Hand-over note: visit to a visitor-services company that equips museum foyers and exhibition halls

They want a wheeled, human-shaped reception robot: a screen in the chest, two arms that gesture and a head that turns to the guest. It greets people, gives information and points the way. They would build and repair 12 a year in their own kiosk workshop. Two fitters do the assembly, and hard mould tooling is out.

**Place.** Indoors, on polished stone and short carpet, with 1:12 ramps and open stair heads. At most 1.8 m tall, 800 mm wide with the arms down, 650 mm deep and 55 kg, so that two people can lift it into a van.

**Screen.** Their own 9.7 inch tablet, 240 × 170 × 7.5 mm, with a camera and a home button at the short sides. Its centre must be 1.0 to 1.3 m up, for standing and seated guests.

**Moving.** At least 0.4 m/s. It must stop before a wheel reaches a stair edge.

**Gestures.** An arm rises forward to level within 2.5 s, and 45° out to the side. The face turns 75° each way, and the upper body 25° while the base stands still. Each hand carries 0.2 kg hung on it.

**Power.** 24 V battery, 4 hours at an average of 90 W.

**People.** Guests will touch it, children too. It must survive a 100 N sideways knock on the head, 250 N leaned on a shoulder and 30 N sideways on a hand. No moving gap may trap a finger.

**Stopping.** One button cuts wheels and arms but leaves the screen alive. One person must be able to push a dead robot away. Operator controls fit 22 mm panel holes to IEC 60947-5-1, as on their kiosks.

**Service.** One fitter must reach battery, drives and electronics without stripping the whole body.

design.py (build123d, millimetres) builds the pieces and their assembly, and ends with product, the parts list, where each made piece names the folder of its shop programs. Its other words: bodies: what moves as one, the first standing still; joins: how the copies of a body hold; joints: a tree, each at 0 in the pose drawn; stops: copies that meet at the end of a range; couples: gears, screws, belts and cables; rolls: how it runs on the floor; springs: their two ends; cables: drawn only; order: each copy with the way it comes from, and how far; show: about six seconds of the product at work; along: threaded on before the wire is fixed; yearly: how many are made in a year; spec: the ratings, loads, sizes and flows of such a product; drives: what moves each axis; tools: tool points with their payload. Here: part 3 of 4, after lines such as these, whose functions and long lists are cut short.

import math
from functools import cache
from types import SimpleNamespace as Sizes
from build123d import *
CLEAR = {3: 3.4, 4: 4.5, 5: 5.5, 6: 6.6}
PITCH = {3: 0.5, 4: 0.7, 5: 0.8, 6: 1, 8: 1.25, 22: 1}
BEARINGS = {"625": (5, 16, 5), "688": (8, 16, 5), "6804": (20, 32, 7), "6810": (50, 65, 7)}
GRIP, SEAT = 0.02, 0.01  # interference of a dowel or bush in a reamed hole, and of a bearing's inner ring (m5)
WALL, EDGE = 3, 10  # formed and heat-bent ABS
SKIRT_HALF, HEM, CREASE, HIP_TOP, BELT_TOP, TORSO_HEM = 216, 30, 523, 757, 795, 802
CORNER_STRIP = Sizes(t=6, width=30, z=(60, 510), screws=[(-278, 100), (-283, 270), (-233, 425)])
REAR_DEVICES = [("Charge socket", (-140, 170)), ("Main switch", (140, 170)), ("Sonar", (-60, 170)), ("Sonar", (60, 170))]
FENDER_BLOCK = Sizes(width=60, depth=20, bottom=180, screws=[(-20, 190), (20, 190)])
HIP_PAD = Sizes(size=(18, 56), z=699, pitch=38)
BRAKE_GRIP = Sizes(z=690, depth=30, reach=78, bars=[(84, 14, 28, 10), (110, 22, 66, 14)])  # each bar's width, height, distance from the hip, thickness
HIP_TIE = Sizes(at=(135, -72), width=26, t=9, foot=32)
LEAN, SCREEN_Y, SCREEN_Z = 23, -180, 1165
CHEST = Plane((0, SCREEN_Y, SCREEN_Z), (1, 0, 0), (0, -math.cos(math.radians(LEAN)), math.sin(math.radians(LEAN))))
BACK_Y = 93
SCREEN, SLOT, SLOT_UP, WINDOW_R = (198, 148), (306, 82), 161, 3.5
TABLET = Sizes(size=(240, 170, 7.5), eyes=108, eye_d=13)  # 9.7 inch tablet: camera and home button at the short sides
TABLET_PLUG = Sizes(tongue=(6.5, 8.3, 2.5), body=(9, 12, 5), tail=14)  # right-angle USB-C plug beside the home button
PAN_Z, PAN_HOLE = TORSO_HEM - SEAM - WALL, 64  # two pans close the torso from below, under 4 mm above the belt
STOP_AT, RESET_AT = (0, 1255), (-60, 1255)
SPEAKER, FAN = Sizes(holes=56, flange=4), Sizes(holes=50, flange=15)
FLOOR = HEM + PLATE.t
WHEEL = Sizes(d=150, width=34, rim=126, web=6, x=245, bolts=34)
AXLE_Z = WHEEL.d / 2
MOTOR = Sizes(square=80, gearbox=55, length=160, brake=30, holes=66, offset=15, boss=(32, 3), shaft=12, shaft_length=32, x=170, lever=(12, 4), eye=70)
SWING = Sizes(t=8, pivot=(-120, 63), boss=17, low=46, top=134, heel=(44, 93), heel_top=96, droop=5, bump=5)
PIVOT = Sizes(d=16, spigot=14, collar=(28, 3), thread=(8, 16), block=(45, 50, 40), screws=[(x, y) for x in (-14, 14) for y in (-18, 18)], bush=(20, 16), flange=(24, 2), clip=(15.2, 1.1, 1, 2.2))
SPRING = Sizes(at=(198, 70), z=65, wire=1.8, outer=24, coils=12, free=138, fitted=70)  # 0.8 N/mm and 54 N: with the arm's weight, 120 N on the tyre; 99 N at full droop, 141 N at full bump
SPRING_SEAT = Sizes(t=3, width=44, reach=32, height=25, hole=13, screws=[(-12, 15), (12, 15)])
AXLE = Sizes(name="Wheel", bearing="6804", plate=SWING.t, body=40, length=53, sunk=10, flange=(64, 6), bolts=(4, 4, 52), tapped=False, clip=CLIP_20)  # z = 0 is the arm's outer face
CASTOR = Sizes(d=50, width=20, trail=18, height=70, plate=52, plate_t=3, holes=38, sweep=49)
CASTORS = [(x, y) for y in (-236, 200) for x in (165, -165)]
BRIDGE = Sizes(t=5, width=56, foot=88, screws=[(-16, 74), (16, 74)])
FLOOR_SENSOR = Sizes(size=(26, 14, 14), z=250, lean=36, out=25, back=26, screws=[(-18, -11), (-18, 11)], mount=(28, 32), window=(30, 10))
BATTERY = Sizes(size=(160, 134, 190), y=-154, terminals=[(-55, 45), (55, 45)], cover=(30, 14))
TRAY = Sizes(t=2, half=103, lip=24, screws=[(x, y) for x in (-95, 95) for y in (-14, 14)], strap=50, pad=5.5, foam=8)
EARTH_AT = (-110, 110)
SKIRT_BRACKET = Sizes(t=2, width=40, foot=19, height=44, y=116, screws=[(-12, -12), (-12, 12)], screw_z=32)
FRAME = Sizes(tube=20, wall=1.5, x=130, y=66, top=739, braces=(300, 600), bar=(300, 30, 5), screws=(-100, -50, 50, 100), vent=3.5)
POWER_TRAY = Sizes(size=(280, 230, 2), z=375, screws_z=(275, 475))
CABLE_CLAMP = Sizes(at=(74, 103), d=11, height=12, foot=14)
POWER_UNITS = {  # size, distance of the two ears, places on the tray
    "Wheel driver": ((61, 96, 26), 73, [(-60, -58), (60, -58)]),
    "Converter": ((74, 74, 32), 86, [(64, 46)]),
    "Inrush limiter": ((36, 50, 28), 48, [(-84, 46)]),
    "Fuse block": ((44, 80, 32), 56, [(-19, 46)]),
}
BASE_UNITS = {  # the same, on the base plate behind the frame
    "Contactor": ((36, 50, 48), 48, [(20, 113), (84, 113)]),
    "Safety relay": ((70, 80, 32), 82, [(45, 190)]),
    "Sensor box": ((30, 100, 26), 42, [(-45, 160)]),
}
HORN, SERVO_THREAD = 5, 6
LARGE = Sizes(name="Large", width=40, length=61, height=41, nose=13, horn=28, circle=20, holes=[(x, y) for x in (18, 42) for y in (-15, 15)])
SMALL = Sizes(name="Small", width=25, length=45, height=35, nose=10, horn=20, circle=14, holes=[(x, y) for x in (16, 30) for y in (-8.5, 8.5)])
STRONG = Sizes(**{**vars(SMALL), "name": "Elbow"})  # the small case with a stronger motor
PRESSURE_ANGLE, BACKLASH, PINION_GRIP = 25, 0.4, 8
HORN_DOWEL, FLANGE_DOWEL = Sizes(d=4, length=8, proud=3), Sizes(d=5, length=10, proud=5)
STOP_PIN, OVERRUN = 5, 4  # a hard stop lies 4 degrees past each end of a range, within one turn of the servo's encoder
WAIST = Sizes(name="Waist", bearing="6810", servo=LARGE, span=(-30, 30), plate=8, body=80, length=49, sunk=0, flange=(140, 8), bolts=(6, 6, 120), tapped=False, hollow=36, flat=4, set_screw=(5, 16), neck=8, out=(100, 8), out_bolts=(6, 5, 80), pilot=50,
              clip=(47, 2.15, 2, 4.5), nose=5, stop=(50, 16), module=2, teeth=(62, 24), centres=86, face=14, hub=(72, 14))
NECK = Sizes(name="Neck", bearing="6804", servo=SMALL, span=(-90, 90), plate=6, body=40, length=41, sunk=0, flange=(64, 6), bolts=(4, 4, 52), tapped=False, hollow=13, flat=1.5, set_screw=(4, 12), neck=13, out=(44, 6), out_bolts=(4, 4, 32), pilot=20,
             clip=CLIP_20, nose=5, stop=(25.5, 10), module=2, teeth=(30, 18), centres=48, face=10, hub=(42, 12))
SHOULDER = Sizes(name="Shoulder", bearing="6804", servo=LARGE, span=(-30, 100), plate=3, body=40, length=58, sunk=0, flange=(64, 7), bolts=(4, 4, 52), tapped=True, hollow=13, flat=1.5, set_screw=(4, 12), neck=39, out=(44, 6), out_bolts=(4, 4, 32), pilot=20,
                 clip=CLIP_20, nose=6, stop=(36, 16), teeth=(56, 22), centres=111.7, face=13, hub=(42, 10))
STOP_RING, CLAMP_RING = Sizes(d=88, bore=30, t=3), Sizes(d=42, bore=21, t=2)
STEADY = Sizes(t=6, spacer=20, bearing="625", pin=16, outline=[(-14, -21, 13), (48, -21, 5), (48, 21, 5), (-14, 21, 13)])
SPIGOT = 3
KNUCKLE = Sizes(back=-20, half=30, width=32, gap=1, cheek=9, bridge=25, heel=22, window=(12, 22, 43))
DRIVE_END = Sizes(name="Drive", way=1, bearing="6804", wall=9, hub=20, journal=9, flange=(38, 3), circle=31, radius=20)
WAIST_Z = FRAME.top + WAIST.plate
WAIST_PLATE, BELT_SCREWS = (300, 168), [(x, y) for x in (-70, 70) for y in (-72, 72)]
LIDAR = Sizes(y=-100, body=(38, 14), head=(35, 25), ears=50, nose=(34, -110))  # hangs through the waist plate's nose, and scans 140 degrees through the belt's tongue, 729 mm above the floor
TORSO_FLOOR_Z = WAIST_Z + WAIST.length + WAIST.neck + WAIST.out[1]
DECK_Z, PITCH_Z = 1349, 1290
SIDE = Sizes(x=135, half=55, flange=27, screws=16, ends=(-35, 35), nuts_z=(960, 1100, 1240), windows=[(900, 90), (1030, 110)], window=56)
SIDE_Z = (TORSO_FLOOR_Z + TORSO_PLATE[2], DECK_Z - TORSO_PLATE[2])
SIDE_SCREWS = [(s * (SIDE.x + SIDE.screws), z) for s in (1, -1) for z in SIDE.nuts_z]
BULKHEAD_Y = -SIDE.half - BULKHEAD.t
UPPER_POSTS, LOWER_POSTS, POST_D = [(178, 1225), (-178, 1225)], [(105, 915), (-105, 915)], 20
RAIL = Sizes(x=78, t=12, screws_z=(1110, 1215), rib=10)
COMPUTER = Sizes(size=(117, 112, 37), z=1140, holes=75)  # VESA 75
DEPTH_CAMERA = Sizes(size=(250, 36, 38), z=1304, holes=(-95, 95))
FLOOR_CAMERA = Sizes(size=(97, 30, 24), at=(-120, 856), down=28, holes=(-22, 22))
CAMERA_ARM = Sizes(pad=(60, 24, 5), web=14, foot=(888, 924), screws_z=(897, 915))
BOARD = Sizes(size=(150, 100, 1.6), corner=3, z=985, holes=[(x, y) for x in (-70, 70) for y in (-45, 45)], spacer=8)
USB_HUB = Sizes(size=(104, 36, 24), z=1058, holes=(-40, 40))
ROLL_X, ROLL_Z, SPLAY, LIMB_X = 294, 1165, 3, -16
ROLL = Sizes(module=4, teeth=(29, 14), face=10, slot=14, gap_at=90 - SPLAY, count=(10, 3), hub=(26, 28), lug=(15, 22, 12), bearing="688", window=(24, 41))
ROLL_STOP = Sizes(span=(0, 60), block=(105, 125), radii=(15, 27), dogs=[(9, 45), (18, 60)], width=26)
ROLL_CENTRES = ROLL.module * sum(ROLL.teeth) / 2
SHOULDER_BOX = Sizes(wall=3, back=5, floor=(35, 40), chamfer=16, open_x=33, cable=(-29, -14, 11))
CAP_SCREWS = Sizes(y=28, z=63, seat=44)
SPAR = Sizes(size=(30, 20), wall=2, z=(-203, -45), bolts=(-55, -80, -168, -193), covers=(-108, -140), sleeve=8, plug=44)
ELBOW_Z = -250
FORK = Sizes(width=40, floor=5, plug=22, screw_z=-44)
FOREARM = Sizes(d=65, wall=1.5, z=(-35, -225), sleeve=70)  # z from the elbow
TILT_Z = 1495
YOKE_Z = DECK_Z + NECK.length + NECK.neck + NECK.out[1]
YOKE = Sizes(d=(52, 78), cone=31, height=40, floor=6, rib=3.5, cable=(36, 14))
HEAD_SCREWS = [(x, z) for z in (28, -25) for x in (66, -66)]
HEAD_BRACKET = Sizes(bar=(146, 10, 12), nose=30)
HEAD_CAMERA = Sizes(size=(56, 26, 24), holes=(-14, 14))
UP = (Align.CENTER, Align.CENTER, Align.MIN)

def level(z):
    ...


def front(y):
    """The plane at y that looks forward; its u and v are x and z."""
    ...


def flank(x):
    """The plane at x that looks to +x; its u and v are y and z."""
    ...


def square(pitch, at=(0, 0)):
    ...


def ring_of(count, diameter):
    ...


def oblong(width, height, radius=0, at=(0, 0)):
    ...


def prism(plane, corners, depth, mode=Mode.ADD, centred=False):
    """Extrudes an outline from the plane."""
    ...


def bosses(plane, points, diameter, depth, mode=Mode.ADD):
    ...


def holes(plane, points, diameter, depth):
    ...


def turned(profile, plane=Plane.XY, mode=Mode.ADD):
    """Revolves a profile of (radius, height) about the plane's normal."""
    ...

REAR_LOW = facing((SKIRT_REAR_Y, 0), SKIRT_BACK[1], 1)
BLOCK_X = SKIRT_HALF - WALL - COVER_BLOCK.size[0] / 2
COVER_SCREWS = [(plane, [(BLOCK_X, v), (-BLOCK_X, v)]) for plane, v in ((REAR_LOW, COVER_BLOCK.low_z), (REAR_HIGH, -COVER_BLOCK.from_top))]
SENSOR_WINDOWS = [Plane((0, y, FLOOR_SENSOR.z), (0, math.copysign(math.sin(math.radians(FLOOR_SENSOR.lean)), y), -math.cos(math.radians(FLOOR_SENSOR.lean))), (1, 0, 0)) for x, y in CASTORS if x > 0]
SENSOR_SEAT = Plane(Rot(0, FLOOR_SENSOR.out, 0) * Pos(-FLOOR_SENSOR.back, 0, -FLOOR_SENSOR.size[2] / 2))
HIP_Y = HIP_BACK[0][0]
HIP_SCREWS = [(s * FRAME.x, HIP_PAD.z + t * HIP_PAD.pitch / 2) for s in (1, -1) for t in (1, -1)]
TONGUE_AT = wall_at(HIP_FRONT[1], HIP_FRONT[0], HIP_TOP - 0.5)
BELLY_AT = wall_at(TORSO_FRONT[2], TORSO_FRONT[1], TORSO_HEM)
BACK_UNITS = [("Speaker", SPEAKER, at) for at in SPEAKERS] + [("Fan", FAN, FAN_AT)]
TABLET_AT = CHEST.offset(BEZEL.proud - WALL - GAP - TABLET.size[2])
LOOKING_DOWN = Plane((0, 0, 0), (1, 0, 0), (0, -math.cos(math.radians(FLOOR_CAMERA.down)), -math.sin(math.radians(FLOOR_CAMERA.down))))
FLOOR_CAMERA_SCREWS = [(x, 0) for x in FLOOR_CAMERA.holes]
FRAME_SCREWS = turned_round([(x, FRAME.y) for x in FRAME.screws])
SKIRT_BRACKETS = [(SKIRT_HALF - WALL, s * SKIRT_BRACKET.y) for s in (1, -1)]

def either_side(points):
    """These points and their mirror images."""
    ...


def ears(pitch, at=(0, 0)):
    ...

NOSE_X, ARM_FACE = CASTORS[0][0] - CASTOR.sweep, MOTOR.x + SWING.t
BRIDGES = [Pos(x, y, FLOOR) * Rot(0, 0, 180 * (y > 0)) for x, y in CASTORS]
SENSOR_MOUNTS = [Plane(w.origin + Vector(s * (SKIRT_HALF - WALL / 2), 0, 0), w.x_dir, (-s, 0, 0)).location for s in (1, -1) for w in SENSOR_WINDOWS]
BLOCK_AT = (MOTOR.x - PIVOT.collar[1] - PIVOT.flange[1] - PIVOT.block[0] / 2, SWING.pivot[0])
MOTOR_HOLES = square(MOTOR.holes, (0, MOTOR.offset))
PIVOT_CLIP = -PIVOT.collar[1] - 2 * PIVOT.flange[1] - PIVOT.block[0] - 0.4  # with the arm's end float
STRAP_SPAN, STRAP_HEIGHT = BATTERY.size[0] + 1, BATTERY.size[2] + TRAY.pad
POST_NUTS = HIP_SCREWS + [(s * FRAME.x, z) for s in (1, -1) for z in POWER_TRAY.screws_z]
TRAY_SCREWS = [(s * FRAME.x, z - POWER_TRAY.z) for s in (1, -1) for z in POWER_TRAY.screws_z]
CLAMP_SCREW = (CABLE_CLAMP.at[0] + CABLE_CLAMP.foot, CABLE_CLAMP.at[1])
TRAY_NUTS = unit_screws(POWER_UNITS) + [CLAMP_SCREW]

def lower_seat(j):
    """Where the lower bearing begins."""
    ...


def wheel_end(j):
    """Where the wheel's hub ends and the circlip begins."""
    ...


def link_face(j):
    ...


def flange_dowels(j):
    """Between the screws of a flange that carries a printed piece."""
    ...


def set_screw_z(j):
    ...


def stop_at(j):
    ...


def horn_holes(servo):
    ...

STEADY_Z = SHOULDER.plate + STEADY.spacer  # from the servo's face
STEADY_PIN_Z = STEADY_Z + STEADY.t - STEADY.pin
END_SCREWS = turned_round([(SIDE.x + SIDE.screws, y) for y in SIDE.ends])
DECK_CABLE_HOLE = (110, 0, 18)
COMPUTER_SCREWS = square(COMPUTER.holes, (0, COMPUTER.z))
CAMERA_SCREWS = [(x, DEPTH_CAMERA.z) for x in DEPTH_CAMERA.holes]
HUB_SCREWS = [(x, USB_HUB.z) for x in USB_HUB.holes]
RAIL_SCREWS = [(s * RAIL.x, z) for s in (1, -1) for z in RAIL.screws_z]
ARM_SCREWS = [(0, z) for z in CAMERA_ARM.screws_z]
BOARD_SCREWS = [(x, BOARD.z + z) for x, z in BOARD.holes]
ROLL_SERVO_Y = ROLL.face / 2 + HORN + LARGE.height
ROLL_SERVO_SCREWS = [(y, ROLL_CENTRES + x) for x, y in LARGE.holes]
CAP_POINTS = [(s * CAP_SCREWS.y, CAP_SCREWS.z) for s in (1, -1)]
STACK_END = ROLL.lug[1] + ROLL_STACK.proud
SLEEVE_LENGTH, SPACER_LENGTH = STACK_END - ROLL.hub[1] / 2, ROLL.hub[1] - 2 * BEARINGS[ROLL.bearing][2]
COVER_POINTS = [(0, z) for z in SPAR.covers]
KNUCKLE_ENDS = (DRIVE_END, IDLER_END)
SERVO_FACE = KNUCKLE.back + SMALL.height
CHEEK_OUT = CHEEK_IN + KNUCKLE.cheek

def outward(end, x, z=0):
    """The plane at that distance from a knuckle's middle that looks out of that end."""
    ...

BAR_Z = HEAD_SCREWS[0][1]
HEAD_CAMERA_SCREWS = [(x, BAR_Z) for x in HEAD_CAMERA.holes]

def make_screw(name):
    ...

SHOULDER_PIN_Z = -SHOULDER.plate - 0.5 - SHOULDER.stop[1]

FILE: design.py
def make_castor_wheel():
    c = CASTOR
    with BuildPart() as wheel:
        turned([(4.05, -c.width / 2), (c.d / 2, -c.width / 2, 5), (c.d / 2, c.width / 2, 5), (4.05, c.width / 2)], Plane.YZ)
    return wheel.part


def make_battery():
    """Its terminals lie under insulating covers."""
    with BuildPart() as pack:
        prism(Plane.XY, oblong(*BATTERY.size[:2], 6), BATTERY.size[2])
        fillet(pack.faces().sort_by(Axis.Z)[-1].edges(), 3)
        bosses(level(BATTERY.size[2]), BATTERY.terminals, *BATTERY.cover)
    return pack.part


def make_power_unit(name):
    """A case with two ears, and a raised middle on its face."""
    (width, height, depth), pitch, _ = (POWER_UNITS | BASE_UNITS)[name]
    with BuildPart() as unit:
        prism(Plane.XY, oblong(pitch + 10, 16, 3), 3)
        prism(Plane.XY, oblong(width, height, 2), depth - 8)
        prism(Plane.XY, oblong(width - 8, height - 16, 1), depth)
        holes(Plane.XY, ears(pitch), CLEAR[4], 3)
    return unit.part


def make_lidar():
    """Upside down: its ears stand on z = 0, and its head hangs below."""
    (side, height), (head, drop) = LIDAR.body, LIDAR.head
    with BuildPart() as scanner:
        prism(Plane.XY, oblong(LIDAR.ears + 8, 10, 3), 3)
        prism(Plane.XY, oblong(side, side, 5), height)
        turned([(0, 0), (head / 2, 0), (head / 2, -drop, 2), (0, -drop)])
        holes(Plane.XY, ears(LIDAR.ears), CLEAR[3], 3)
    return scanner.part


def make_floor_sensor():
    """Looks along +x from its lens at x = 0."""
    s, (length, width, height) = FLOOR_SENSOR, FLOOR_SENSOR.size
    with BuildPart() as sensor:
        prism(Plane.XY, oblong(length, width, 1, (-length / 2, 0)), height)
        holes(Plane.YZ, [(0, height / 2)], 8, -1)
        prism(Plane.XY, oblong(10, 2 * s.screws[1][1] + 8, 3, (s.screws[0][0], 0)), 3)
        holes(Plane.XY, s.screws, CLEAR[3], 3)
    return sensor.part


def make_cable_clamp():
    c = CABLE_CLAMP
    with BuildPart() as clamp:
        prism(Plane.XZ, [(-c.d / 2 - 2, 0), (c.foot + 5, 0), (c.foot + 5, 3), (c.d / 2 + 2, 3), (c.d / 2 + 2, c.height + c.d / 2 + 2, 5), (-c.d / 2 - 2, c.height + c.d / 2 + 2, 5)], 10, centred=True)
        holes(front(5), [(0, c.height)], c.d, 10)
        holes(Plane.XY, [(c.foot, 0)], CLEAR[4], 3)
    return clamp.part


def make_computer():
    with BuildPart() as case:
        prism(Plane.XY, oblong(*COMPUTER.size[:2], 10), COMPUTER.size[2])
        holes(Plane.XY, square(COMPUTER.holes), 4, 7)
        for x in (-40, -20, 0, 20, 40):
            for s in (1, -1):
                prism(front(s * COMPUTER.size[1] / 2), oblong(13, 6, 0, (x, 22)), s * 3, Mode.SUBTRACT)
    return case.part


def make_usb_hub():
    width, height, depth = USB_HUB.size
    with BuildPart() as case:
        prism(Plane.XY, oblong(width, height, 3), depth)
        holes(Plane.XY, [(x, 0) for x in USB_HUB.holes], 4, 7)
        for x in (-36, 0, 36):
            for s in (1, -1):
                prism(front(s * height / 2), oblong(13, 6, 0, (x, depth / 2)), s * 3, Mode.SUBTRACT)
    return case.part


TABLET_SOCKET = Plane((TABLET.size[0] / 2, 0, TABLET.size[2] / 2), (0, 1, 0), (1, 0, 0))


def make_tablet_plug():
    """Stands out along +z from the tablet's edge; its lead leaves toward -y."""
    (length, *tongue), (out, width, t) = TABLET_PLUG.tongue, TABLET_PLUG.body
    with BuildPart() as plug:
        prism(Plane.XY, oblong(*tongue, 1.2), -length)
        prism(Plane.XY, oblong(width, TABLET_PLUG.tail + t / 2, 2, (0, (t / 2 - TABLET_PLUG.tail) / 2)), out)
    return plug.part


def make_tablet():
    length, width, t = TABLET_PLUG.tongue
    with BuildPart() as tablet:
        prism(Plane.XY, oblong(*TABLET.size[:2], 10), TABLET.size[2])
        prism(TABLET_SOCKET, oblong(width, t - GRIP, 1.2), -length, Mode.SUBTRACT)
        prism(level(TABLET.size[2]), oblong(SCREEN[0] + 5, SCREEN[1] + 5), -1, Mode.SUBTRACT)
    return tablet.part


def make_screen():
    with BuildPart() as glass:
        prism(level(TABLET.size[2]), oblong(SCREEN[0] + 2, SCREEN[1] + 2), -1)
    return glass.part


def camera(c, thread, lenses, lens):
    width, height, depth = c.size
    with BuildPart() as case:
        prism(Plane.XY, oblong(width, height, 6), depth - 2)
        bosses(Plane.XY, [(x, 0) for x in lenses], lens, depth)
        holes(Plane.XY, [(x, 0) for x in c.holes], thread, 7)
    return case.part


def make_depth_camera():
    return camera(DEPTH_CAMERA, 4, (-45, -10, 30), 16)


def make_floor_camera():
    return camera(FLOOR_CAMERA, 3, (-37, 0, 37), 10)


def make_head_camera():
    return camera(HEAD_CAMERA, 3, (0,), 18)


def make_speaker():
    with BuildPart() as speaker:
        prism(Plane.XY, oblong(66, 66, 6), SPEAKER.flange)
        turned([(0, 4), (30, 4), (20, 18), (22, 18), (22, 30), (0, 30)])
        turned([(0, 0), (28, 0), (8, 10), (0, 7)], mode=Mode.SUBTRACT)
        holes(Plane.XY, square(SPEAKER.holes), 4.3, SPEAKER.flange)
    return speaker.part


def make_fan():
    """Without its blades"""
    with BuildPart() as fan:
        prism(Plane.XY, oblong(60, 60, 4), FAN.flange)
        holes(Plane.XY, [(0, 0)], 57, FAN.flange)
        bosses(level(3), [(0, 0)], 26, 12)
        with PolarLocations(0, 2):
            with Locations((0, 0, 12)):
                Box(58, 3, 3, align=UP)
        prism(level(12), oblong(3, 58), 3)
        holes(Plane.XY, square(FAN.holes), 4.3, FAN.flange)
    return fan.part


def make_panel_device(cap, height, depth):
    """Goes through a 22 mm hole from outside and is held by a nut."""
    with BuildPart() as device:
        turned([(0, -depth), (10, -depth), (10, -12), (11, -12), (11, 0), (14.5, 0), (14.5, 4), (9, 4), (9, height - 7), (cap / 2, height - 7), (cap / 2, height, 3), (0, height)])
    return device.part


def make_brake_release():
    """The palm bears on the outer bar, and the fingers draw the inner one toward it, with the wire."""
    with BuildPart() as grip:
        add(make_panel_device(20, BRAKE_GRIP.reach, BRAKE_GRIP.depth))
        for width, height, start, t in BRAKE_GRIP.bars:
            prism(level(start), oblong(width, height, 6), t)
    return grip.part


def make_panel_nut():
    with BuildPart() as nut:
        prism(Plane.XY, ring_of(6, 31), 4)
        holes(Plane.XY, [(0, 0)], 22, 4)
    return nut.part


# ======== Where each copy stands, on which body, and at which step it goes in
# Machine screws without a lock nut are set with medium threadlocker. Printed nylon is bonded with methacrylate, ABS to ABS with solvent, outer rings into metal with retaining compound.
# A servo is rated at a third of its stall torque; a spur stage passes 90 to 95 % of it, a belt 98 %.

PLACES, BODIES, ORDER, JOINS, JOINTS, COUPLES, DRIVES, STOPS, SPRINGS = {}, {"base": []}, [], [], [], [], [], [], []
X, Y, Z = Vector(1, 0, 0), Vector(0, 1, 0), Vector(0, 0, 1)
SIDES = {"left": Location(), "right": Rot(0, 0, 180)}  # both sides share their pieces
FLIP = Rot(180, 0, 0)


def way_of(place, local=Z):
    """A direction in the place's own frame, as it lies in the robot."""
    return [round(v, 5) for v in (Rot(*place.orientation) * Pos(local)).position]


def point_of(place, *local):
    return [round(v, 3) for v in (place * Pos(*local)).position]


def rear(y):
    """The face at y that looks back; its u and v are -x and z."""
    return Plane((0, y, 0), -X, Y).location


def note(piece, body, *places):
    """Records copies of a piece, and gives their names."""
    known = PLACES.setdefault(piece, [])
    names = [f"{piece}-{len(known) + k + 1}" for k in range(len(places))]
    known += places
    BODIES.setdefault(body, []).extend(names)
    return names


def step(steps, names, way, travel=80, last=None, **more):
    """last: a short move across its way, with which it ends in its place."""
    route = {"path": [list(last), list(travel * Vector(way))]} if last else {"from": list(way), "travel": travel}
    steps.append({"put": names, **route, **more} if steps else {"put": names})
    return names


def put(steps, piece, body, place, way=None, travel=80, **more):
    """One copy, which comes along its own +z unless a way is given."""
    return step(steps, note(piece, body, place), way or way_of(place), travel, **more)[0]


def fasten(steps, piece, body, face, points=((0, 0),), travel=45, aside=None):
    """Screws, nuts or spacers at those points of a face; in a tight place they come in from aside."""
    face = face.location if isinstance(face, Plane) else face
    names = note(piece, body, *[face * Pos(*p) for p in points])
    steps.append({"put": names, **({"path": [way_of(face, travel * Z), list(aside)]} if aside else {"from": way_of(face), "travel": travel})})
    return names


def group(steps, name, inner, way, travel=80, **more):
    """What was built aside goes in as one."""
    steps.append({"group": name, "steps": inner})
    step(steps, ["@" + name], way, travel, **more)


def join(kind, first, *others):
    JOINS.extend([first, other, kind] for other in others)


def hinge(name, on, moves, place, span=None, axis=None, **more):
    JOINTS.append({"name": name, "type": "hinge", "on": on, "moves": moves, "at": point_of(place, 0, 0, 0), "axis": axis or way_of(place), **({"range": span} if span else {}), **more})


def bearing(steps, size, place, way, seat, outer_body, inner_body, travel=30):
    """Puts a ball bearing in its place, bonds it into its seat with retaining compound, and gives its inner ring."""
    outer, inner = step(steps, note(f"Bearing {size} outer", outer_body, place) + note(f"Bearing {size} inner", inner_body, place), way, travel)
    join("glue", outer, seat)
    return inner


def spindle(steps, j, name, piece, at, on, moves):
    """Builds shaft, bearings and housing aside and screws them to their plate. Each bearing is pressed on by its inner ring while its outer ring slides, so no force goes through the balls."""
    bench, back, (count, thread, circle) = [], way_of(at, -Z), j.bolts
    shaft, [housing] = put(bench, piece, moves, at), note(f"{j.name} housing", on, at)
    upper = bearing(bench, j.bearing, at * Pos(0, 0, j.length - BEARINGS[j.bearing][2]), back, housing, on, moves, travel=120)
    step(bench, [housing], back, 120)
    join("press", shaft, upper, bearing(bench, j.bearing, at * Pos(0, 0, lower_seat(j)), back, housing, on, moves, travel=60))
    group(steps, f"{name} spindle", bench, way_of(at))
    if not j.tapped:
        fasten(steps, f"Screw M{thread}x{12 if thread == 4 else 16}", on, at * Pos(0, 0, j.flange[1]), ring_of(count, circle), 70)
    return shaft


def dowels(steps, body, dowel, face, points):
    """Two dowels stand in the holes of a horn or flange, which is their jig while the next piece is bonded to them."""
    return step(steps, note(f"Dowel {dowel.d}x{dowel.length}", body, *[face * Pos(*p, -dowel.proud) for p in points]), way_of(face), 30)


def dowelled(steps, piece, body, at, dowel, face, points, travel=80):
    """A printed piece goes over the dowels in that face, and is screwed down before the adhesive sets."""
    pins = dowels(steps, body, dowel, face, points)
    part = put(steps, piece, body, at, way_of(face), travel)
    join("glue", part, *pins)
    return part


def on_horn(steps, piece, body, servo, motor):
    """A pinion or pulley goes onto its servo's horn."""
    horn = motor * Pos(0, 0, HORN)
    wheel = dowelled(steps, piece, body, horn, HORN_DOWEL, horn, ears(servo.circle), 40)
    fasten(steps, "Screw M3x12", body, horn * Pos(0, 0, PINION_GRIP), horn_holes(servo))
    return wheel


def nuts(steps, piece, body, sheet, face, points):
    join("press", sheet, *fasten(steps, piece, body, face, points, 20))


def servo(steps, size, place, on, turns, way, travel=60):
    return step(steps, note(f"{size.name} servo", on, place) + note(f"{size.name} horn", turns, place), way, travel)


def insert(steps, thread, body, place, plastic):
    join("press", put(steps, f"Insert M{thread}", body, place, travel=20), plastic)


def drive(joint, by, rated, peak, speed, **more):
    DRIVES.append({"joint": joint, "by": by, "rated": rated, "peak": peak, "speed": speed, **more})


def stop(joint, angles, *between):
    STOPS.extend({"joint": joint, "at": at, "between": list(between)} for at in angles)


def turning_joint(steps, j, name, at, on, moves, plate, rating, axis=None):
    """Spindle, hard stop, servo and the stage between them."""
    out, back, rotor, belted = way_of(at), way_of(at, -Z), f"{name} servo", j is SHOULDER
    motor, stop_pin, under = at * Pos(j.centres, 0, 0) * FLIP, f"Dowel {STOP_PIN}x{j.stop[1]}", at * Pos(0, 0, -j.plate)
    if not belted:
        join("press", pin := put(steps, stop_pin, on, at * Pos(*stop_at(j), -j.stop[1]), travel=30), plate)
    shaft = spindle(steps, j, name, f"{j.name} shaft", at, on, moves)
    by = servo(steps, j.servo, motor, on, rotor, out)
    if belted:
        slot = put(steps, "Stop ring", on, under * Pos(0, 0, -STOP_RING.t / 2) * (Location() if out == axis else FLIP), back, 50)
        fasten(steps, "Button screw M4x12", on, under * Pos(0, 0, -STOP_RING.t) * FLIP, ring_of(j.bolts[0], j.bolts[2]))
        fasten(steps, f"Spacer M3x{STEADY.spacer}", on, motor * Pos(0, 0, j.plate), j.servo.holes)
        put(steps, "Pulley spacer", moves, under * Pos(0, 0, -j.nose), back, 50)
        bench = []
        wheel = put(bench, "Shaft pulley", moves, at)
        join("press", pin := put(bench, stop_pin, moves, at * Pos(*stop_at(j), SHOULDER_PIN_Z), travel=30), wheel)
        group(steps, f"{name} pulley", bench, back, 50)
    else:
        fasten(steps, f"Screw M3x{j.plate + 4}", on, motor * Pos(0, 0, j.plate), j.servo.holes)
        slot = wheel = put(steps, f"{j.name} gear", moves, at, back, 50)
    radial = lambda y: at * front(y).location * Pos(0, set_screw_z(j)) * FLIP
    size, length = j.set_screw
    if not belted:
        insert(steps, size, moves, radial(j.hub[0] / 2), wheel)
    fasten(steps, f"Set screw M{size}x{length}", moves, radial(BEARINGS[j.bearing][0] / 2 - j.flat + length), travel=30)  # snug, with threadlocker: the flat carries the torque
    join("snap", put(steps, f"{j.name} circlip", moves, at * Pos(0, 0, wheel_end(j)) * FLIP, back, 20), shaft)
    small = on_horn(steps, "Servo pulley" if belted else f"{j.name} pinion", rotor, j.servo, motor)
    hinge(name, on, moves, at, list(j.span), axis)
    hinge(rotor, on, rotor, motor, axis=axis or out)
    stop(name, (j.span[0] - OVERRUN, j.span[1] + OVERRUN), pin, slot)
    if belted:
        # The endless belt is hung on the large pulley, then pushed onto the small one from its open end, with the servo slid inward.
        steps.append({"put": (belt := note("Toothed belt", on, at)), "in_place": "wound"})
        journal = put(steps, f"Dowel {BEARINGS[STEADY.bearing][0]}x{STEADY.pin}", rotor, motor * Pos(0, 0, STEADY_PIN_Z), travel=30)
        bench, seat = [], motor * Pos(0, 0, STEADY_Z)
        join("glue", journal, small)
        join("press", journal, bearing(bench, STEADY.bearing, seat, out, put(bench, "Pulley steady", on, seat), on, rotor))
        group(steps, f"{name} steady", bench, back, 40)
        fasten(steps, "Screw M3x12", on, seat * Pos(0, 0, STEADY.t), j.servo.holes)
    COUPLES.append({"follows": rotor, "drive": name, "between": [small, wheel], **({"belt": belt[0]} if belted else {"ratio": -j.teeth[0] / j.teeth[1]})})
    drive(name, by, *rating)


def knuckle(steps, name, size, at, way, cage, fork, on, moves):
    """Bearings and servo go into the cage, whose root lies toward way. The fork's group comes over it, and the trunnions line the bearings up before their adhesive sets. The servo is screwed last, where the spigot has centred it."""
    comes, motor = way_of(at, -way * Z), at * Plane((SERVO_FACE, 0, 0), (0, 0, way), (1, 0, 0)).location
    for end in KNUCKLE_ENDS:
        seat = at * outward(end, KNUCKLE.half - BEARINGS[end.bearing][2]).location
        bearing(steps, end.bearing, seat, way_of(seat), cage, on, moves)
    by = servo(steps, size, motor, on, moves, comes)
    pins = dowels(steps, moves, HORN_DOWEL, motor * Pos(0, 0, HORN), ears(size.circle))
    group(steps, name, fork, comes)
    for end in KNUCKLE_ENDS:
        face = at * outward(end, CHEEK_OUT).location
        stub = put(steps, f"{end.name} trunnion", moves, face, travel=40)
        fasten(steps, "Tapping screw 2.9x9.5", moves, face * Pos(0, 0, end.flange[1]), ring_of(4, end.circle))
        if end is DRIVE_END:
            join("glue", stub, *pins)
    fasten(steps, "Screw M3x8", on, motor * Pos(0, 0, -size.height - 4) * FLIP, size.holes)
    return by


ROLLING = []


def build_wheel(side, s, plate):
    """The swing arm with its hub, gearmotor and pivot is built aside, screwed onto the plate and sprung; the wheel goes on last."""
    wheel, swing, out, bench = f"{side} wheel", f"{side} swing arm", way_of(s, X), []
    across = lambda x, y, z: Pos(0, y, z) * s * flank(x).location
    face, motor, pivot, foot = across(ARM_FACE, 0, AXLE_Z), across(MOTOR.x, 0, AXLE_Z), across(MOTOR.x, *SWING.pivot), Pos(0, SPRING.at[1], 0) * s
    inward = way_of(s, -X)
    arm = put(bench, "Swing arm", swing, Pos(out[0] * (MOTOR.x + SWING.t / 2), 0, AXLE_Z))
    hub = spindle(bench, AXLE, wheel, "Wheel hub", face, swing, wheel)
    join("snap", put(bench, "Wheel circlip", wheel, face * Pos(0, 0, lower_seat(AXLE)) * FLIP, inward, 30), hub)
    unit = []
    by = step(unit, note("Gearmotor", swing, motor) + note("Motor shaft", wheel, motor), inward)
    join("press", put(unit, "Key", wheel, motor, way_of(motor, X), 20), by[1])
    group(bench, f"{side} gearmotor", unit, inward)
    fasten(bench, "Screw M5x16", swing, face, MOTOR_HOLES)
    seat = put(bench, "Spring seat", swing, foot * Pos(ARM_FACE, 0, SPRING.z), out)
    fasten(bench, "Screw M5x10", swing, across(ARM_FACE + SPRING_SEAT.t, SPRING.at[1], SPRING.z), SPRING_SEAT.screws)
    pin = put(bench, "Pivot pin", swing, pivot, inward)
    fasten(bench, "Large washer M8", swing, pivot * Pos(0, 0, SWING.t))
    fasten(bench, "Screw M8x16", swing, pivot * Pos(0, 0, SWING.t + 2))
    block, block_at = [], Pos(out[0] * BLOCK_AT[0], BLOCK_AT[1], FLOOR)
    housing = put(block, "Pivot block", "base", block_at)
    for turn in SIDES.values():
        join("press", put(block, "Pivot bush", "base", block_at * turn * flank(PIVOT.block[0] / 2).location * Pos(0, SWING.pivot[1] - FLOOR), travel=30), housing)
    group(bench, f"{side} pivot block", block, inward)
    join("snap", put(bench, "Pivot circlip", swing, pivot * Pos(0, 0, PIVOT_CLIP) * FLIP, inward, 20), pin)
    group(ORDER, swing, bench, Z, 150)
    fasten(ORDER, "Screw M5x50", "base", block_at * Pos(0, 0, PIVOT.block[2]), PIVOT.screws, 70)
    rod_at = foot * Pos(SPRING.at[0], 0, 0)
    spring = put(ORDER, "Wheel spring", "base", rod_at * Pos(0, 0, SPRING.z))
    rod = put(ORDER, "Spring rod", "base", rod_at * Pos(0, 0, FLOOR), travel=120)
    fasten(ORDER, "Screw M6x20", "base", rod_at * Pos(0, 0, HEM) * FLIP)
    tyre = step(ORDER, note("Wheel rim", wheel, across(WHEEL.x, 0, AXLE_Z)) + note("Tyre", wheel, across(WHEEL.x, 0, AXLE_Z)), out)[1]
    fasten(ORDER, "Screw M5x14", wheel, across(WHEEL.x + WHEEL.web / 2, 0, AXLE_Z), ring_of(4, WHEEL.bolts))
    hinge(swing, "base", swing, pivot, [-SWING.droop, SWING.bump], [1, 0, 0])
    stop(swing, [-SWING.droop], arm, plate)
    stop(swing, [SWING.bump], seat, rod)
    SPRINGS.append({"copy": spring, "from": [swing, point_of(rod_at, 0, 0, SPRING.z)], "to": ["base", point_of(rod_at, 0, 0, SPRING.z + SPRING.fitted)]})
    hinge(wheel, swing, wheel, face, axis=[1, 0, 0])
    drive(wheel, by, 7, 14, 360, brake=True)
    ROLLING.append([wheel, tyre])

def build_chassis():
    plate = put(ORDER, "Base plate", "base", Pos(0, 0, HEM))
    for k, ((x, y), bridge) in enumerate(zip(CASTORS, BRIDGES), 1):
        at, bench, fork, wheel = Pos(x, y, 0), [], f"castor fork {k}", f"castor wheel {k}"
        put(bench, "Castor bridge", "base", bridge)
        axle = at * Pos(0, CASTOR.trail, CASTOR.d / 2)
        parts = step(bench, note("Castor plate", "base", at) + note("Castor fork", fork, at) + note("Castor wheel", wheel, axle), -Z)
        fasten(bench, "Screw M5x8", "base", at * Pos(0, 0, CASTOR.height - CASTOR.plate_t) * FLIP, square(CASTOR.holes), 70)
        group(ORDER, f"castor {k}", bench, Z)
        fasten(ORDER, "Screw M6x12", "base", bridge * Pos(0, 0, BRIDGE.t), BRIDGE.screws)
        hinge(f"castor swivel {k}", "base", fork, at * Pos(0, 0, CASTOR.height - 10), holds_by="load")  # the floor's drag turns it
        hinge(wheel, fork, wheel, axle, axis=[1, 0, 0])
        ROLLING.append([wheel, parts[2]])
    for side, s in SIDES.items():
        build_wheel(side, s, plate)
        for x, y in SKIRT_BRACKETS:
            bench = []
            nuts(bench, "Clinch nut M4", "base", put(bench, "Skirt bracket", "base", s * Pos(x, y, FLOOR)), s * flank(x - SKIRT_BRACKET.t).location * Pos(y, FLOOR + SKIRT_BRACKET.screw_z) * FLIP, [(0, 0)])
            group(ORDER, f"{side} skirt bracket at {y}", bench, Z)
            fasten(ORDER, "Screw M4x10", "base", s * Pos(x, y, FLOOR + SKIRT_BRACKET.t), SKIRT_BRACKET.screws)


def build_frame():
    """MIG-welded in a jig, then powder-coated."""
    f, bench, low = FRAME, [], FLOOR + FRAME.bar[2]
    posts = {}
    for k, s in enumerate(SIDES.values()):
        side = []
        pair = [put(side, "Frame post", "base", s * Pos(f.x, f.y, low))]
        braces = step(side, note("Long brace", "base", *[s * Pos(f.x - f.tube / 2, f.y, z) * Rot(0, -90, 0) for z in f.braces]), way_of(s, -X))
        pair.append(put(side, "Frame post", "base", s * Pos(-f.x, f.y, low), way_of(s, -X)))
        bars = [put(side, "Frame bar", "base", s * Pos(0, f.y, z), list(way)) for z, way in ((FLOOR, -Z), (f.top - f.bar[2], Z))]
        for post in pair:
            join("weld", post, *braces, *bars)
        posts[k] = pair
        if k:
            short = [step(bench, note("Short brace", "base", *[Pos(x, f.y - f.tube / 2, z) * Rot(90, 0, 0) for z in f.braces]), -Y) for x in (f.x, -f.x)]
            group(bench, "front ladder", side, -Y)
        else:
            bench += side
    for names, aft, fore in zip(short, posts[0], posts[1][::-1]):
        join("weld", aft, *names)
        join("weld", fore, *names)
    for post, x in zip(posts[0], (f.x, -f.x)):
        nuts(bench, "Rivet nut M4", "base", post, rear(f.y + f.tube / 2), [(-u, z) for u, z in POST_NUTS if u == x])
    group(ORDER, "lower frame", bench, Z, 150)
    fasten(ORDER, "Screw M5x14", "base", Pos(0, 0, HEM) * FLIP, FRAME_SCREWS)


POWER_AT = Plane((0, FRAME.y + FRAME.tube / 2 + POWER_TRAY.size[2], POWER_TRAY.z), -X, Y).location


def build_power():
    at = Pos(0, BATTERY.y, FLOOR)
    put(ORDER, "Ring lug", "base", Pos(*EARTH_AT, FLOOR))
    fasten(ORDER, "Screw M4x8", "base", level(FLOOR + 1), [EARTH_AT])
    for name, (_, pitch, places) in BASE_UNITS.items():
        for place in places:
            put(ORDER, name, "base", Pos(*place, FLOOR))
            fasten(ORDER, "Screw M4x10", "base", level(FLOOR + 3), ears(pitch, place))
    put(ORDER, "Battery tray", "base", at)
    put(ORDER, "Battery", "base", at * Pos(0, 0, TRAY.t))
    bench = []
    strap = put(bench, "Battery strap", "base", at * Pos(0, 0, TRAY.t))
    join("glue", put(bench, "Battery pad", "base", at * Pos(0, 0, TRAY.t + STRAP_HEIGHT - TRAY.foam), list(-Z), 220), strap)
    group(ORDER, "strap", bench, Z, 220)
    fasten(ORDER, "Screw M4x12", "base", at * Pos(0, 0, 2 * TRAY.t), TRAY.screws)
    bench = []
    under = POWER_AT * Pos(0, 0, -POWER_TRAY.size[2])
    nuts(bench, "Clinch nut M4", "base", put(bench, "Power tray", "base", under), under * FLIP, [(u, -v) for u, v in TRAY_NUTS])
    for name, (_, pitch, places) in POWER_UNITS.items():
        for place in places:
            put(bench, name, "base", POWER_AT * Pos(*place))
            fasten(bench, "Screw M4x8", "base", POWER_AT * Pos(0, 0, 3), ears(pitch, place))
    put(bench, "Cable clamp", "base", POWER_AT * Pos(*CABLE_CLAMP.at))
    fasten(bench, "Screw M4x8", "base", POWER_AT * Pos(0, 0, 3), [CLAMP_SCREW])
    group(ORDER, "power tray", bench, Y, 200)
    fasten(ORDER, "Screw M4x10", "base", POWER_AT, TRAY_SCREWS)


def panel_device(steps, piece, body, outside):
    put(steps, piece, body, outside)
    fasten(steps, "Panel nut", body, outside * Pos(0, 0, -WALL) * FLIP, travel=60)


def build_waist():
    at, bench = Pos(0, 0, WAIST_Z), []
    turning_joint(bench, WAIST, "waist", at, "base", "torso", put(bench, "Waist plate", "base", at), (4.6, 14, 20))
    fasten(bench, "Spacer M4x45", "base", at, BELT_SCREWS)
    group(ORDER, "waist", bench, Z, 120)
    fasten(ORDER, "Screw M5x14", "base", at, FRAME_SCREWS, 70)
    put(ORDER, "Lidar", "base", at * Pos(0, LIDAR.y, 0))
    fasten(ORDER, "Screw M3x10", "base", at * Pos(0, LIDAR.y, 3), ears(LIDAR.ears))


def build_skirt():
    """Sides, deck and hip front are solvent-welded on the bench and lowered over the frame; front, hip back, belt halves and service cover come off singly."""
    bench, x = [], SKIRT_HALF - WALL
    deck = put(bench, "Skirt deck", "base", Pos(0, 0, CREASE - WALL))
    sides = []
    for s, turn in zip((1, -1), SIDES.values()):
        sides.append(side := put(bench, "Skirt side", "base", Pos(s * (x + WALL / 2), 0, 0), list(s * X)))
        at, fender = turn * Pos(SKIRT_HALF, 0, 0), []
        join("glue", put(fender, "Fender", "base", at), put(fender, "Fender block", "base", at, list(-s * X)))
        group(bench, f"fender {len(sides)}", fender, s * X)
        fasten(bench, "Tapping screw 4.2x16", "base", turn * flank(x).location * Rot(0, 180, 0), FENDER_BLOCK.screws)
        for plane, points in COVER_SCREWS:
            join("glue", put(bench, "Cover block", "base", plane.location * Pos(-s * BLOCK_X, points[0][1], -WALL)), side)
    for k, at in enumerate(SENSOR_MOUNTS):
        unit, seat = [], at * SENSOR_SEAT.location
        join("glue", put(unit, "Sensor mount", "base", at), sides[k // len(SENSOR_WINDOWS)])
        put(unit, "Floor sensor", "base", seat)
        fasten(unit, "Tapping screw 2.9x9.5", "base", seat * Pos(0, 0, 3), FLOOR_SENSOR.screws)
        group(bench, f"floor sensor {k + 1}", unit, way_of(at))
    hip = put(bench, "Hip front", "base", Location(), list(-Y), 200)
    tongue = put(bench, "Belt tongue", "base", TONGUE_AT.location, list(Y), 200)
    join("glue", deck, *sides, hip)
    ties = either_side([HIP_TIE.at])
    join("glue", hip, tongue, *step(bench, note("Hip tie", "base", *[Pos(*at, WAIST_Z) for at in ties]), Y, 200))
    group(ORDER, "skirt", bench, Z, 850)
    fasten(ORDER, "Screw M4x16", "base", level(WAIST_Z + HIP_TIE.t), ties)
    for s in SIDES.values():
        fasten(ORDER, "Button screw M4x8", "base", s * flank(SKIRT_HALF).location, [(y, FLOOR + SKIRT_BRACKET.screw_z) for _, y in SKIRT_BRACKETS])
    bench = []
    apron = put(bench, "Skirt front", "base", Location())
    corners = [[Pos(0, y, z) * turn * flank(x).location for y, z in CORNER_STRIP.screws] for turn in SIDES.values()]
    for s, places in zip((1, -1), corners):
        join("glue", rib := put(bench, "Corner strip", "base", Pos(s * (x - CORNER_STRIP.t / 2), 0, 0), list(Y), 300), apron)
        for at in places:
            insert(bench, 4, "base", at, rib)
    group(ORDER, "skirt front", bench, -Y, 200)
    for at in corners[0] + corners[1]:
        fasten(ORDER, "White screw M4x8", "base", at * Pos(0, 0, WALL))
    bench = []
    join("glue", put(bench, "Hip back", "base", Location()), *step(bench, note("Hip pad", "base", *[rear(FRAME.y + FRAME.tube / 2) * Pos(s * FRAME.x, HIP_PAD.z) for s in (1, -1)]), -Y, 140))
    panel_device(bench, "Brake release", "base", rear(HIP_Y) * Pos(0, BRAKE_GRIP.z))
    group(ORDER, "hip cover", bench, Y, 140)
    fasten(ORDER, "Button screw M4x30", "base", rear(HIP_Y), HIP_SCREWS)
    for piece, way in (("Belt front", -Y), ("Belt back", Y)):
        put(ORDER, piece, "base", Pos(0, 0, HIP_TOP), list(way), 140)
    fasten(ORDER, "Button screw M4x10", "base", level(BELT_TOP), BELT_SCREWS)
    bench = []
    put(bench, "Skirt back", "base", Location())
    for piece, at in REAR_DEVICES:
        panel_device(bench, piece, "base", REAR_LOW.location * Pos(*at))
    group(ORDER, "service cover", bench, Y, 200)
    for plane, points in COVER_SCREWS:
        fasten(ORDER, "Tapping screw 4.2x16", "base", plane, points)


SHOULDER_AT = Plane((SIDE.x + SHOULDER.plate, 0, PITCH_Z), -Z, X).location
BOARD_AT = rear(-SIDE.half + BOARD.spacer) * Pos(0, BOARD.z)
FLOOR_CAMERA_AT = Pos(0, *FLOOR_CAMERA.at) * LOOKING_DOWN.location
TABLET_PLUG_AT = TABLET_AT.location * TABLET_SOCKET.location


def build_torso():
    put(ORDER, "Torso floor", "torso", Pos(0, 0, TORSO_FLOOR_Z))
    fasten(ORDER, "Screw M5x14", "torso", level(SIDE_Z[0]), ring_of(WAIST.out_bolts[0], WAIST.out_bolts[2]))
    join("press", put(ORDER, "Waist grommet", "torso", Pos(0, 0, TORSO_FLOOR_Z + SPIGOT - 1)), "Waist shaft-1")
    for side, s in SIDES.items():
        bench = []
        plate = put(bench, "Torso side", "torso", s * Pos(SIDE.x, 0, PITCH_Z))
        for inside in (front(SIDE.half - SHOULDER.plate).location, Rot(0, 0, 180) * front(SIDE.half - SHOULDER.plate).location * Pos(-2 * (SIDE.x + SIDE.screws), 0)):
            nuts(bench, "Clinch nut M4", "torso", plate, s * inside, SIDE_SCREWS[:3])
        nuts(bench, "Clinch nut M4", "torso", plate, s * Pos(0, 0, SIDE_Z[1] - SHOULDER.plate) * FLIP, END_SCREWS[:2])
        turning_joint(bench, SHOULDER, f"{side} shoulder pitch", s * SHOULDER_AT, "torso", f"{side} shoulder", plate, (4.9, 14.9, 60), [-1, 0, 0])  # a level arm with its payload takes 4.7 N m, and 0.5 more for the half second in which it reaches full speed
        group(ORDER, f"{side} torso side", bench, Z)
        fasten(ORDER, "Screw M4x10", "torso", s * Pos(0, 0, SIDE_Z[0] + SHOULDER.plate), END_SCREWS[:2], 30, way_of(s, 80 * X))
    bench, at = [], Pos(0, 0, DECK_Z)
    join("snap", deck := put(bench, "Shoulder deck", "torso", at), put(bench, "Deck grommet", "torso", at * Pos(*DECK_CABLE_HOLE[:2]), travel=20))
    turning_joint(bench, NECK, "head pan", at, "torso", "neck", deck, (1.5, 4.3, 60))
    group(ORDER, "shoulder deck", bench, Z)
    fasten(ORDER, "Screw M4x12", "torso", at, END_SCREWS)
    bench, fore, aft = [], front(BULKHEAD_Y).location, rear(-SIDE.half)
    put(bench, "Bulkhead", "torso", Pos(0, -SIDE.half, 0))
    put(bench, "Computer", "torso", aft * Pos(0, COMPUTER.z))
    fasten(bench, "Screw M4x8", "torso", fore, COMPUTER_SCREWS)
    for at in BOARD_SCREWS:
        put(bench, "Spacer M3x8", "torso", aft * Pos(*at))
        fasten(bench, "Screw M3x6", "torso", fore, [(-at[0], at[1])])
    put(bench, "Control board", "torso", BOARD_AT)
    fasten(bench, "Screw M3x6", "torso", BOARD_AT * Pos(0, 0, BOARD.size[2]), BOARD.holes)
    put(bench, "Depth camera", "torso", fore * Pos(0, DEPTH_CAMERA.z))
    fasten(bench, "Screw M4x8", "torso", aft, CAMERA_SCREWS)
    unit = []
    put(unit, "Camera arm", "torso", Pos(0, *FLOOR_CAMERA.at))
    put(unit, "Floor camera", "torso", FLOOR_CAMERA_AT)
    fasten(unit, "Screw M3x10", "torso", FLOOR_CAMERA_AT * Pos(0, 0, -CAMERA_ARM.pad[2]) * FLIP, FLOOR_CAMERA_SCREWS)
    group(bench, "floor camera", unit, -Y)
    fasten(bench, "Tapping screw 4.2x13", "torso", aft, ARM_SCREWS)
    put(bench, "USB hub", "torso", fore * Pos(0, USB_HUB.z))
    fasten(bench, "Screw M4x8", "torso", aft, HUB_SCREWS)
    rails = step(bench, note("Tablet rail", "torso", *[Pos(s * RAIL.x, BULKHEAD_Y, SCREEN_Z) for s in (1, -1)]), -Y)
    fasten(bench, "Tapping screw 4.2x13", "torso", aft, RAIL_SCREWS)
    tablet = step(bench, note("Tablet", "torso", TABLET_AT.location) + note("Screen", "torso", TABLET_AT.location), CHEST.z_dir)[0]
    join("glue", tablet, *rails)
    join("press", put(bench, "Tablet plug", "torso", TABLET_PLUG_AT, travel=30), tablet)
    group(ORDER, "bulkhead", bench, -Y, 120)
    fasten(ORDER, "Screw M4x10", "torso", fore, SIDE_SCREWS)
    fasten(ORDER, "Spacer M4x35", "torso", rear(SIDE.half), SIDE_SCREWS)


def arm_frames(s):
    """The shoulder at the roll axis, the upper arm as it hangs, the arm's centre line, and the elbow, which faces forward on both sides."""
    shoulder = s * Pos(ROLL_X, 0, ROLL_Z)
    arm = shoulder * Rot(0, -SPLAY, 0)
    return shoulder, arm, arm * Pos(LIMB_X, 0, 0), arm * Pos(LIMB_X, 0, ELBOW_Z) * s


def build_arm(side, s):
    shoulder, upper, fore, rotor = (f"{side} {name}" for name in ("shoulder", "upper arm", "forearm", "roll servo"))
    at, arm, limb, elbow = arm_frames(s)
    out, down = way_of(s, X), way_of(arm, -Z)
    flange = s * SHOULDER_AT * Pos(0, 0, link_face(SHOULDER))
    box = dowelled(ORDER, "Shoulder", shoulder, at, FLANGE_DOWEL, flange, flange_dowels(SHOULDER))
    put(ORDER, "Clamp ring", shoulder, flange * Pos(0, 0, SHOULDER_BOX.back), travel=120)
    fasten(ORDER, "Screw M4x12", shoulder, flange * Pos(0, 0, SHOULDER_BOX.back + CLAMP_RING.t), ring_of(4, SHOULDER.out_bolts[2]), 120)
    bench, motor = [], at * Plane((0, ROLL_SERVO_Y - LARGE.height, ROLL_CENTRES), Z, -Y).location
    by = servo(bench, LARGE, motor, shoulder, rotor, out)
    pinion_ = on_horn(bench, "Roll pinion", rotor, LARGE, motor)
    group(ORDER, f"{side} roll drive", bench, out, 90)
    fasten(ORDER, "Button screw M3x8", shoulder, at * rear(ROLL_SERVO_Y + 3), ROLL_SERVO_SCREWS)

    bench, middle = [], SPACER_LENGTH / 2
    sector = put(bench, "Roll sector", upper, arm)
    bearing(bench, ROLL.bearing, arm * front(-middle).location, way_of(arm, -Y), sector, upper, shoulder)
    put(bench, "Roll spacer", shoulder, arm * rear(-middle), travel=40)  # the waxed pin keeps spacer and bearings in line while their adhesive sets
    bearing(bench, ROLL.bearing, arm * rear(middle), way_of(arm, Y), sector, upper, shoulder)
    put(bench, "Arm spar", upper, limb * Pos(0, 0, SPAR.z[0]), down)
    bracket = put(bench, "Elbow bracket", upper, elbow, down)
    fasten(bench, "Screw M4x30", upper, limb * front(-SPAR.size[1] / 2).location, [(0, z) for z in SPAR.bolts])
    fasten(bench, "Lock nut M4", upper, limb * rear(SPAR.size[1] / 2), [(0, z) for z in SPAR.bolts])
    hand = []
    fork = put(hand, "Elbow fork", fore, elbow)
    tube = put(hand, "Forearm tube", fore, elbow, down)
    for turn in SIDES.values():
        fasten(hand, "Tapping screw 2.9x9.5", fore, elbow * turn * flank(FOREARM.d / 2).location, [(0, FORK.screw_z)])
    join("glue", tube, *[put(hand, piece, fore, elbow * s, down, 160) for piece in ("Cuff", "Palm", "Hand tip")])
    elbow_by = knuckle(bench, f"{side} forearm", STRONG, elbow, 1, bracket, hand, upper, fore)
    group(ORDER, f"{side} arm", bench, -Z, 120)
    for face in (front(-ROLL.hub[1] / 2).location, rear(ROLL.hub[1] / 2)):  # the pin is drawn up before the adhesive sets
        join("glue", put(ORDER, "Roll sleeve", shoulder, at * face, travel=40), box)
    put(ORDER, "Roll pin", shoulder, at * front(-STACK_END).location)
    fasten(ORDER, "Large washer M4", shoulder, at * rear(STACK_END))
    fasten(ORDER, "Button screw M4x10", shoulder, at * rear(STACK_END + 1))
    covers = limb * s
    put(ORDER, "Arm front", upper, covers, list(-Y))
    put(ORDER, "Arm back", upper, covers, list(Y))
    fasten(ORDER, "Tapping screw 3.5x19", upper, covers * rear(SPAR.size[1] / 2 + 3), COVER_POINTS, 80)
    put(ORDER, "Shoulder cap", shoulder, at, out, 120)
    fasten(ORDER, "Tapping screw 2.9x13", shoulder, at * flank(CAP_SCREWS.seat + 3).location, CAP_POINTS)

    lifts = way_of(s, -Y)
    hinge(f"{side} shoulder roll", shoulder, upper, at, list(ROLL_STOP.span), lifts)
    stop(f"{side} shoulder roll", (ROLL_STOP.span[0] - OVERRUN, ROLL_STOP.span[1] + OVERRUN), sector, box)
    hinge(rotor, shoulder, rotor, motor, axis=lifts)
    COUPLES.append({"follows": rotor, "drive": f"{side} shoulder roll", "ratio": -ROLL.teeth[0] / ROLL.teeth[1], "between": [pinion_, sector]})
    drive(f"{side} shoulder roll", by, 3.9, 11.8, 45)
    hinge(f"{side} elbow", upper, fore, elbow, [0, 100], way_of(covers, -X))
    stop(f"{side} elbow", [-OVERRUN], fork, bracket)
    drive(f"{side} elbow", elbow_by, 1.6, 4.9, 60)


HEAD_AT = Pos(0, 0, TILT_Z)


def build_head():
    at, bench = HEAD_AT, []
    yoke = dowelled(ORDER, "Neck yoke", "neck", Pos(0, 0, YOKE_Z), FLANGE_DOWEL, Pos(0, 0, YOKE_Z), flange_dowels(NECK))
    fasten(ORDER, "Screw M4x12", "neck", level(YOKE_Z + YOKE.floor), ring_of(4, NECK.out_bolts[2]), 120)
    put(bench, "Head bracket", "head", at)
    put(bench, "Head camera", "head", at * front(-HEAD_BRACKET.nose).location * Pos(0, BAR_Z))
    fasten(bench, "Screw M3x10", "head", at * rear(4 - HEAD_BRACKET.nose), HEAD_CAMERA_SCREWS)
    by = knuckle(ORDER, "head bracket", SMALL, at, -1, yoke, bench, "neck", "head")
    bench = []
    face = put(bench, "Head front", "head", at)
    join("glue", put(bench, "Visor", "head", at, [0, -1, 1]), face)
    group(ORDER, "face", bench, -Y, 120)
    put(ORDER, "Head back", "head", at, list(Y), 120)
    fasten(ORDER, "Tapping screw 3.5x25", "head", at * rear(HEAD_BRACKET.bar[1] / 2 + 4), HEAD_SCREWS, 110)
    hinge("head tilt", "neck", "head", at, [-20, 20], [1, 0, 0])
    drive("head tilt", by, 1, 2.9, 45)


def close_torso():
    bench, fore = [], front(BULKHEAD_Y).location
    chest = put(bench, "Chest", "torso", Location())
    for piece, at in (("Slot window", CHEST.offset(-WALL).location * Pos(0, SLOT_UP)), ("Belly inlay", BELLY_AT.location)):
        join("glue", put(bench, piece, "torso", at, list(Y), 200), chest)
    for piece, points in (("Upper post", UPPER_POSTS), ("Lower post", LOWER_POSTS)):
        join("glue", chest, *step(bench, note(piece, "torso", *[fore * Pos(*p) for p in points]), Y, 200))
    join("glue", put(bench, "Chest pan", "torso", Pos(0, 0, PAN_Z), list(-Z)), chest)
    group(ORDER, "chest", bench, -Y, 260)
    fasten(ORDER, "Tapping screw 4.2x16", "torso", rear(-SIDE.half), UPPER_POSTS + LOWER_POSTS)
    bench, outside, inside = [], rear(BACK_Y), front(BACK_Y - WALL).location
    join("glue", put(bench, "Back shell", "torso", Location()), put(bench, "Back pan", "torso", Pos(0, 0, PAN_Z), list(-Z)))
    for piece, unit, at in BACK_UNITS:
        put(bench, piece, "torso", inside * Pos(*at), travel=120)
        fasten(bench, f"Button screw M4x{25 if unit is FAN else 16}", "torso", outside, square(unit.holes, (-at[0], at[1])))
        fasten(bench, "Lock nut M4", "torso", inside * Pos(0, 0, unit.flange), square(unit.holes, at))
    for piece, (x, z) in (("Stop button", STOP_AT), ("Reset button", RESET_AT)):
        panel_device(bench, piece, "torso", outside * Pos(-x, z))
    group(ORDER, "back", bench, Y, 160)
    fasten(ORDER, "Button screw M4x10", "torso", outside, SIDE_SCREWS)


build_chassis()
build_frame()
build_power()
build_waist()
build_skirt()
build_torso()
for name_and_side in SIDES.items():
    build_arm(*name_and_side)
build_head()
close_torso()

FASTENERS = {"Screw": "ISO4762", "Button screw": "ISO7380", "White screw": "ISO7380", "Set screw": "ISO4026", "Tapping screw": "TAPPING"}


def standard(piece):
    """The catalogue name of a screw, or None for any other piece."""
    kind, _, size = piece.rpartition(" ")
    return f"{FASTENERS[kind]} {size}" if kind in FASTENERS else None


def copies(piece, shape=None):
    return [place * (shape or make_screw(standard(piece))) for place in PLACES[piece]]


WHITE, BLACK, STEEL_COAT = "white plastic", "black plastic", "dark grey paint"
MADE = {
    ("ABS", WHITE): ["Skirt front", "Skirt back", "Skirt side", "Skirt deck", "Corner strip", "Fender", "Hip front", "Hip back", "Chest", "Back shell"],
    ("ABS", BLACK): ["Belt front", "Belt back", "Chest pan", "Back pan"],
    ("acrylic", BLACK): ["Slot window", "Visor", "Belt tongue", "Belly inlay"],  # dark smoked and clear to infrared, so that the cameras and the lidar see through
    ("PA12", "white paint"): ["Head front", "Head back", "Neck yoke", "Shoulder cap", "Arm front", "Arm back", "Cuff", "Palm", "Hand tip"],
    ("PA12", "black paint"): ["Shoulder", "Elbow bracket", "Elbow fork"],
    ("PA12", WHITE): ["Roll sector", "Roll pinion", "Waist gear", "Waist pinion", "Neck gear", "Neck pinion", "Servo pulley", "Head bracket", "Tablet rail", "Upper post", "Lower post", "Cover block", "Fender block", "Hip pad", "Hip tie",
                      "Sensor mount", "Camera arm"],
    ("aluminium 6061-T6", "aluminium"): ["Base plate", "Waist plate", "Torso floor", "Shoulder deck", "Waist housing", "Neck housing", "Shoulder housing", "Wheel housing", "Waist shaft", "Neck shaft", "Shoulder shaft", "Pulley spacer", "Pulley steady",
                                         "Arm spar", "Swing arm", "Pivot block", "Spring rod", "Drive trunnion", "Idler trunnion"],
    ("aluminium 6063-T6", "black paint"): ["Forearm tube"],
    ("aluminium 5052-H32", "aluminium"): ["Torso side", "Bulkhead", "Power tray", "Stop ring"],
    ("mild steel S235", STEEL_COAT): ["Frame post", "Long brace", "Short brace", "Frame bar"],
    ("mild steel S235", "zinc steel"): ["Spring seat", "Castor bridge", "Skirt bracket", "Battery tray", "Battery strap", "Clamp ring"],
    ("steel C45", "blackened steel"): ["Wheel hub", "Pivot pin", "Roll pin", "Roll sleeve", "Roll spacer"],
    ("spring steel", "steel"): ["Wheel spring"],
    ("foam", "black foam"): ["Battery pad"],
    ("FR4", "green plastic"): ["Control board"],
}


def thread(d, start, end, male=False):
    return {"male": male, "d": d, "pitch": PITCH[d], "from": list(start), "to": list(end)}


def tapped(d, points, z, depth):
    return [thread(d, (*p, z), (*p, z + depth)) for p in points]


def bought(name, finish, material, grams=None, threads=(), **more):
    return {"bought": name, "finish": finish, "material": material, **({"grams": grams} if grams else {}), **({"threads": list(threads)} if threads else {}), **more}


def hex_spacer(d, length, stud):
    threads = tapped(d, [(0, 0)], length, -10 if stud else -length) + ([thread(d, (0, 0, 0), (0, 0, -stud), True)] if stud else [])
    return bought(f"hexagon spacer M{d} x {length}, {'male-female' if stud else 'tapped through'}", "brass", "brass", threads=threads)


def panel_part(name, finish, grams):
    return bought(name, finish, "PA6", grams, [thread(22, (0, 0, 0), (0, 0, -12), True)])


GEARMOTOR = "brushless DC gear motor 24 V 60 W 3.8 A, 3000 rpm, 50:1, 80 mm flange, Hall sensors, power-off brake 24 V 4 W with hand release and its microswitch (4 N m at the output)"
SERVO_NAMES = {
    "Large": "bus servo 12 V 4.1 A, 200:1, 2 N m rated, 6 N m stall, magnetic encoder",
    "Small": "bus servo 12 V 2.7 A, 345:1, 1 N m rated, 2.9 N m stall, magnetic encoder",
    "Elbow": "bus servo 12 V 4.2 A, 345:1, 1.6 N m rated, 4.9 N m stall, magnetic encoder",
}
CASTOR_NAME, WHEEL_NAME, TABLET_NAME = "swivel castor 50 mm, polyurethane wheel, 40 kg", "drive wheel 150 x 34, rubber tyre on an aluminium rim", "9.7 inch touch tablet 5 V 10 W"
BOUGHT = {
    **{piece: {"bought": standard(piece)} for piece in PLACES if standard(piece)},
    "White screw M4x8": {"bought": standard("White screw M4x8"), "finish": "white paint"},
    **{piece: {"bought": piece.replace("Dowel", "ISO2338")} for piece in PLACES if piece.startswith("Dowel")},
    **{f"Bearing {size} {part}": {"bought": f"BEARING {size}"} for size in ("625", "688", "6804") for part in ("inner", "outer")},
    **{f"Bearing 6810 {part}": bought("ball bearing 6810-2RS, 50 x 65 x 7", "steel", "bearing steel", grams) for part, grams in (("inner", 20), ("outer", 32))},
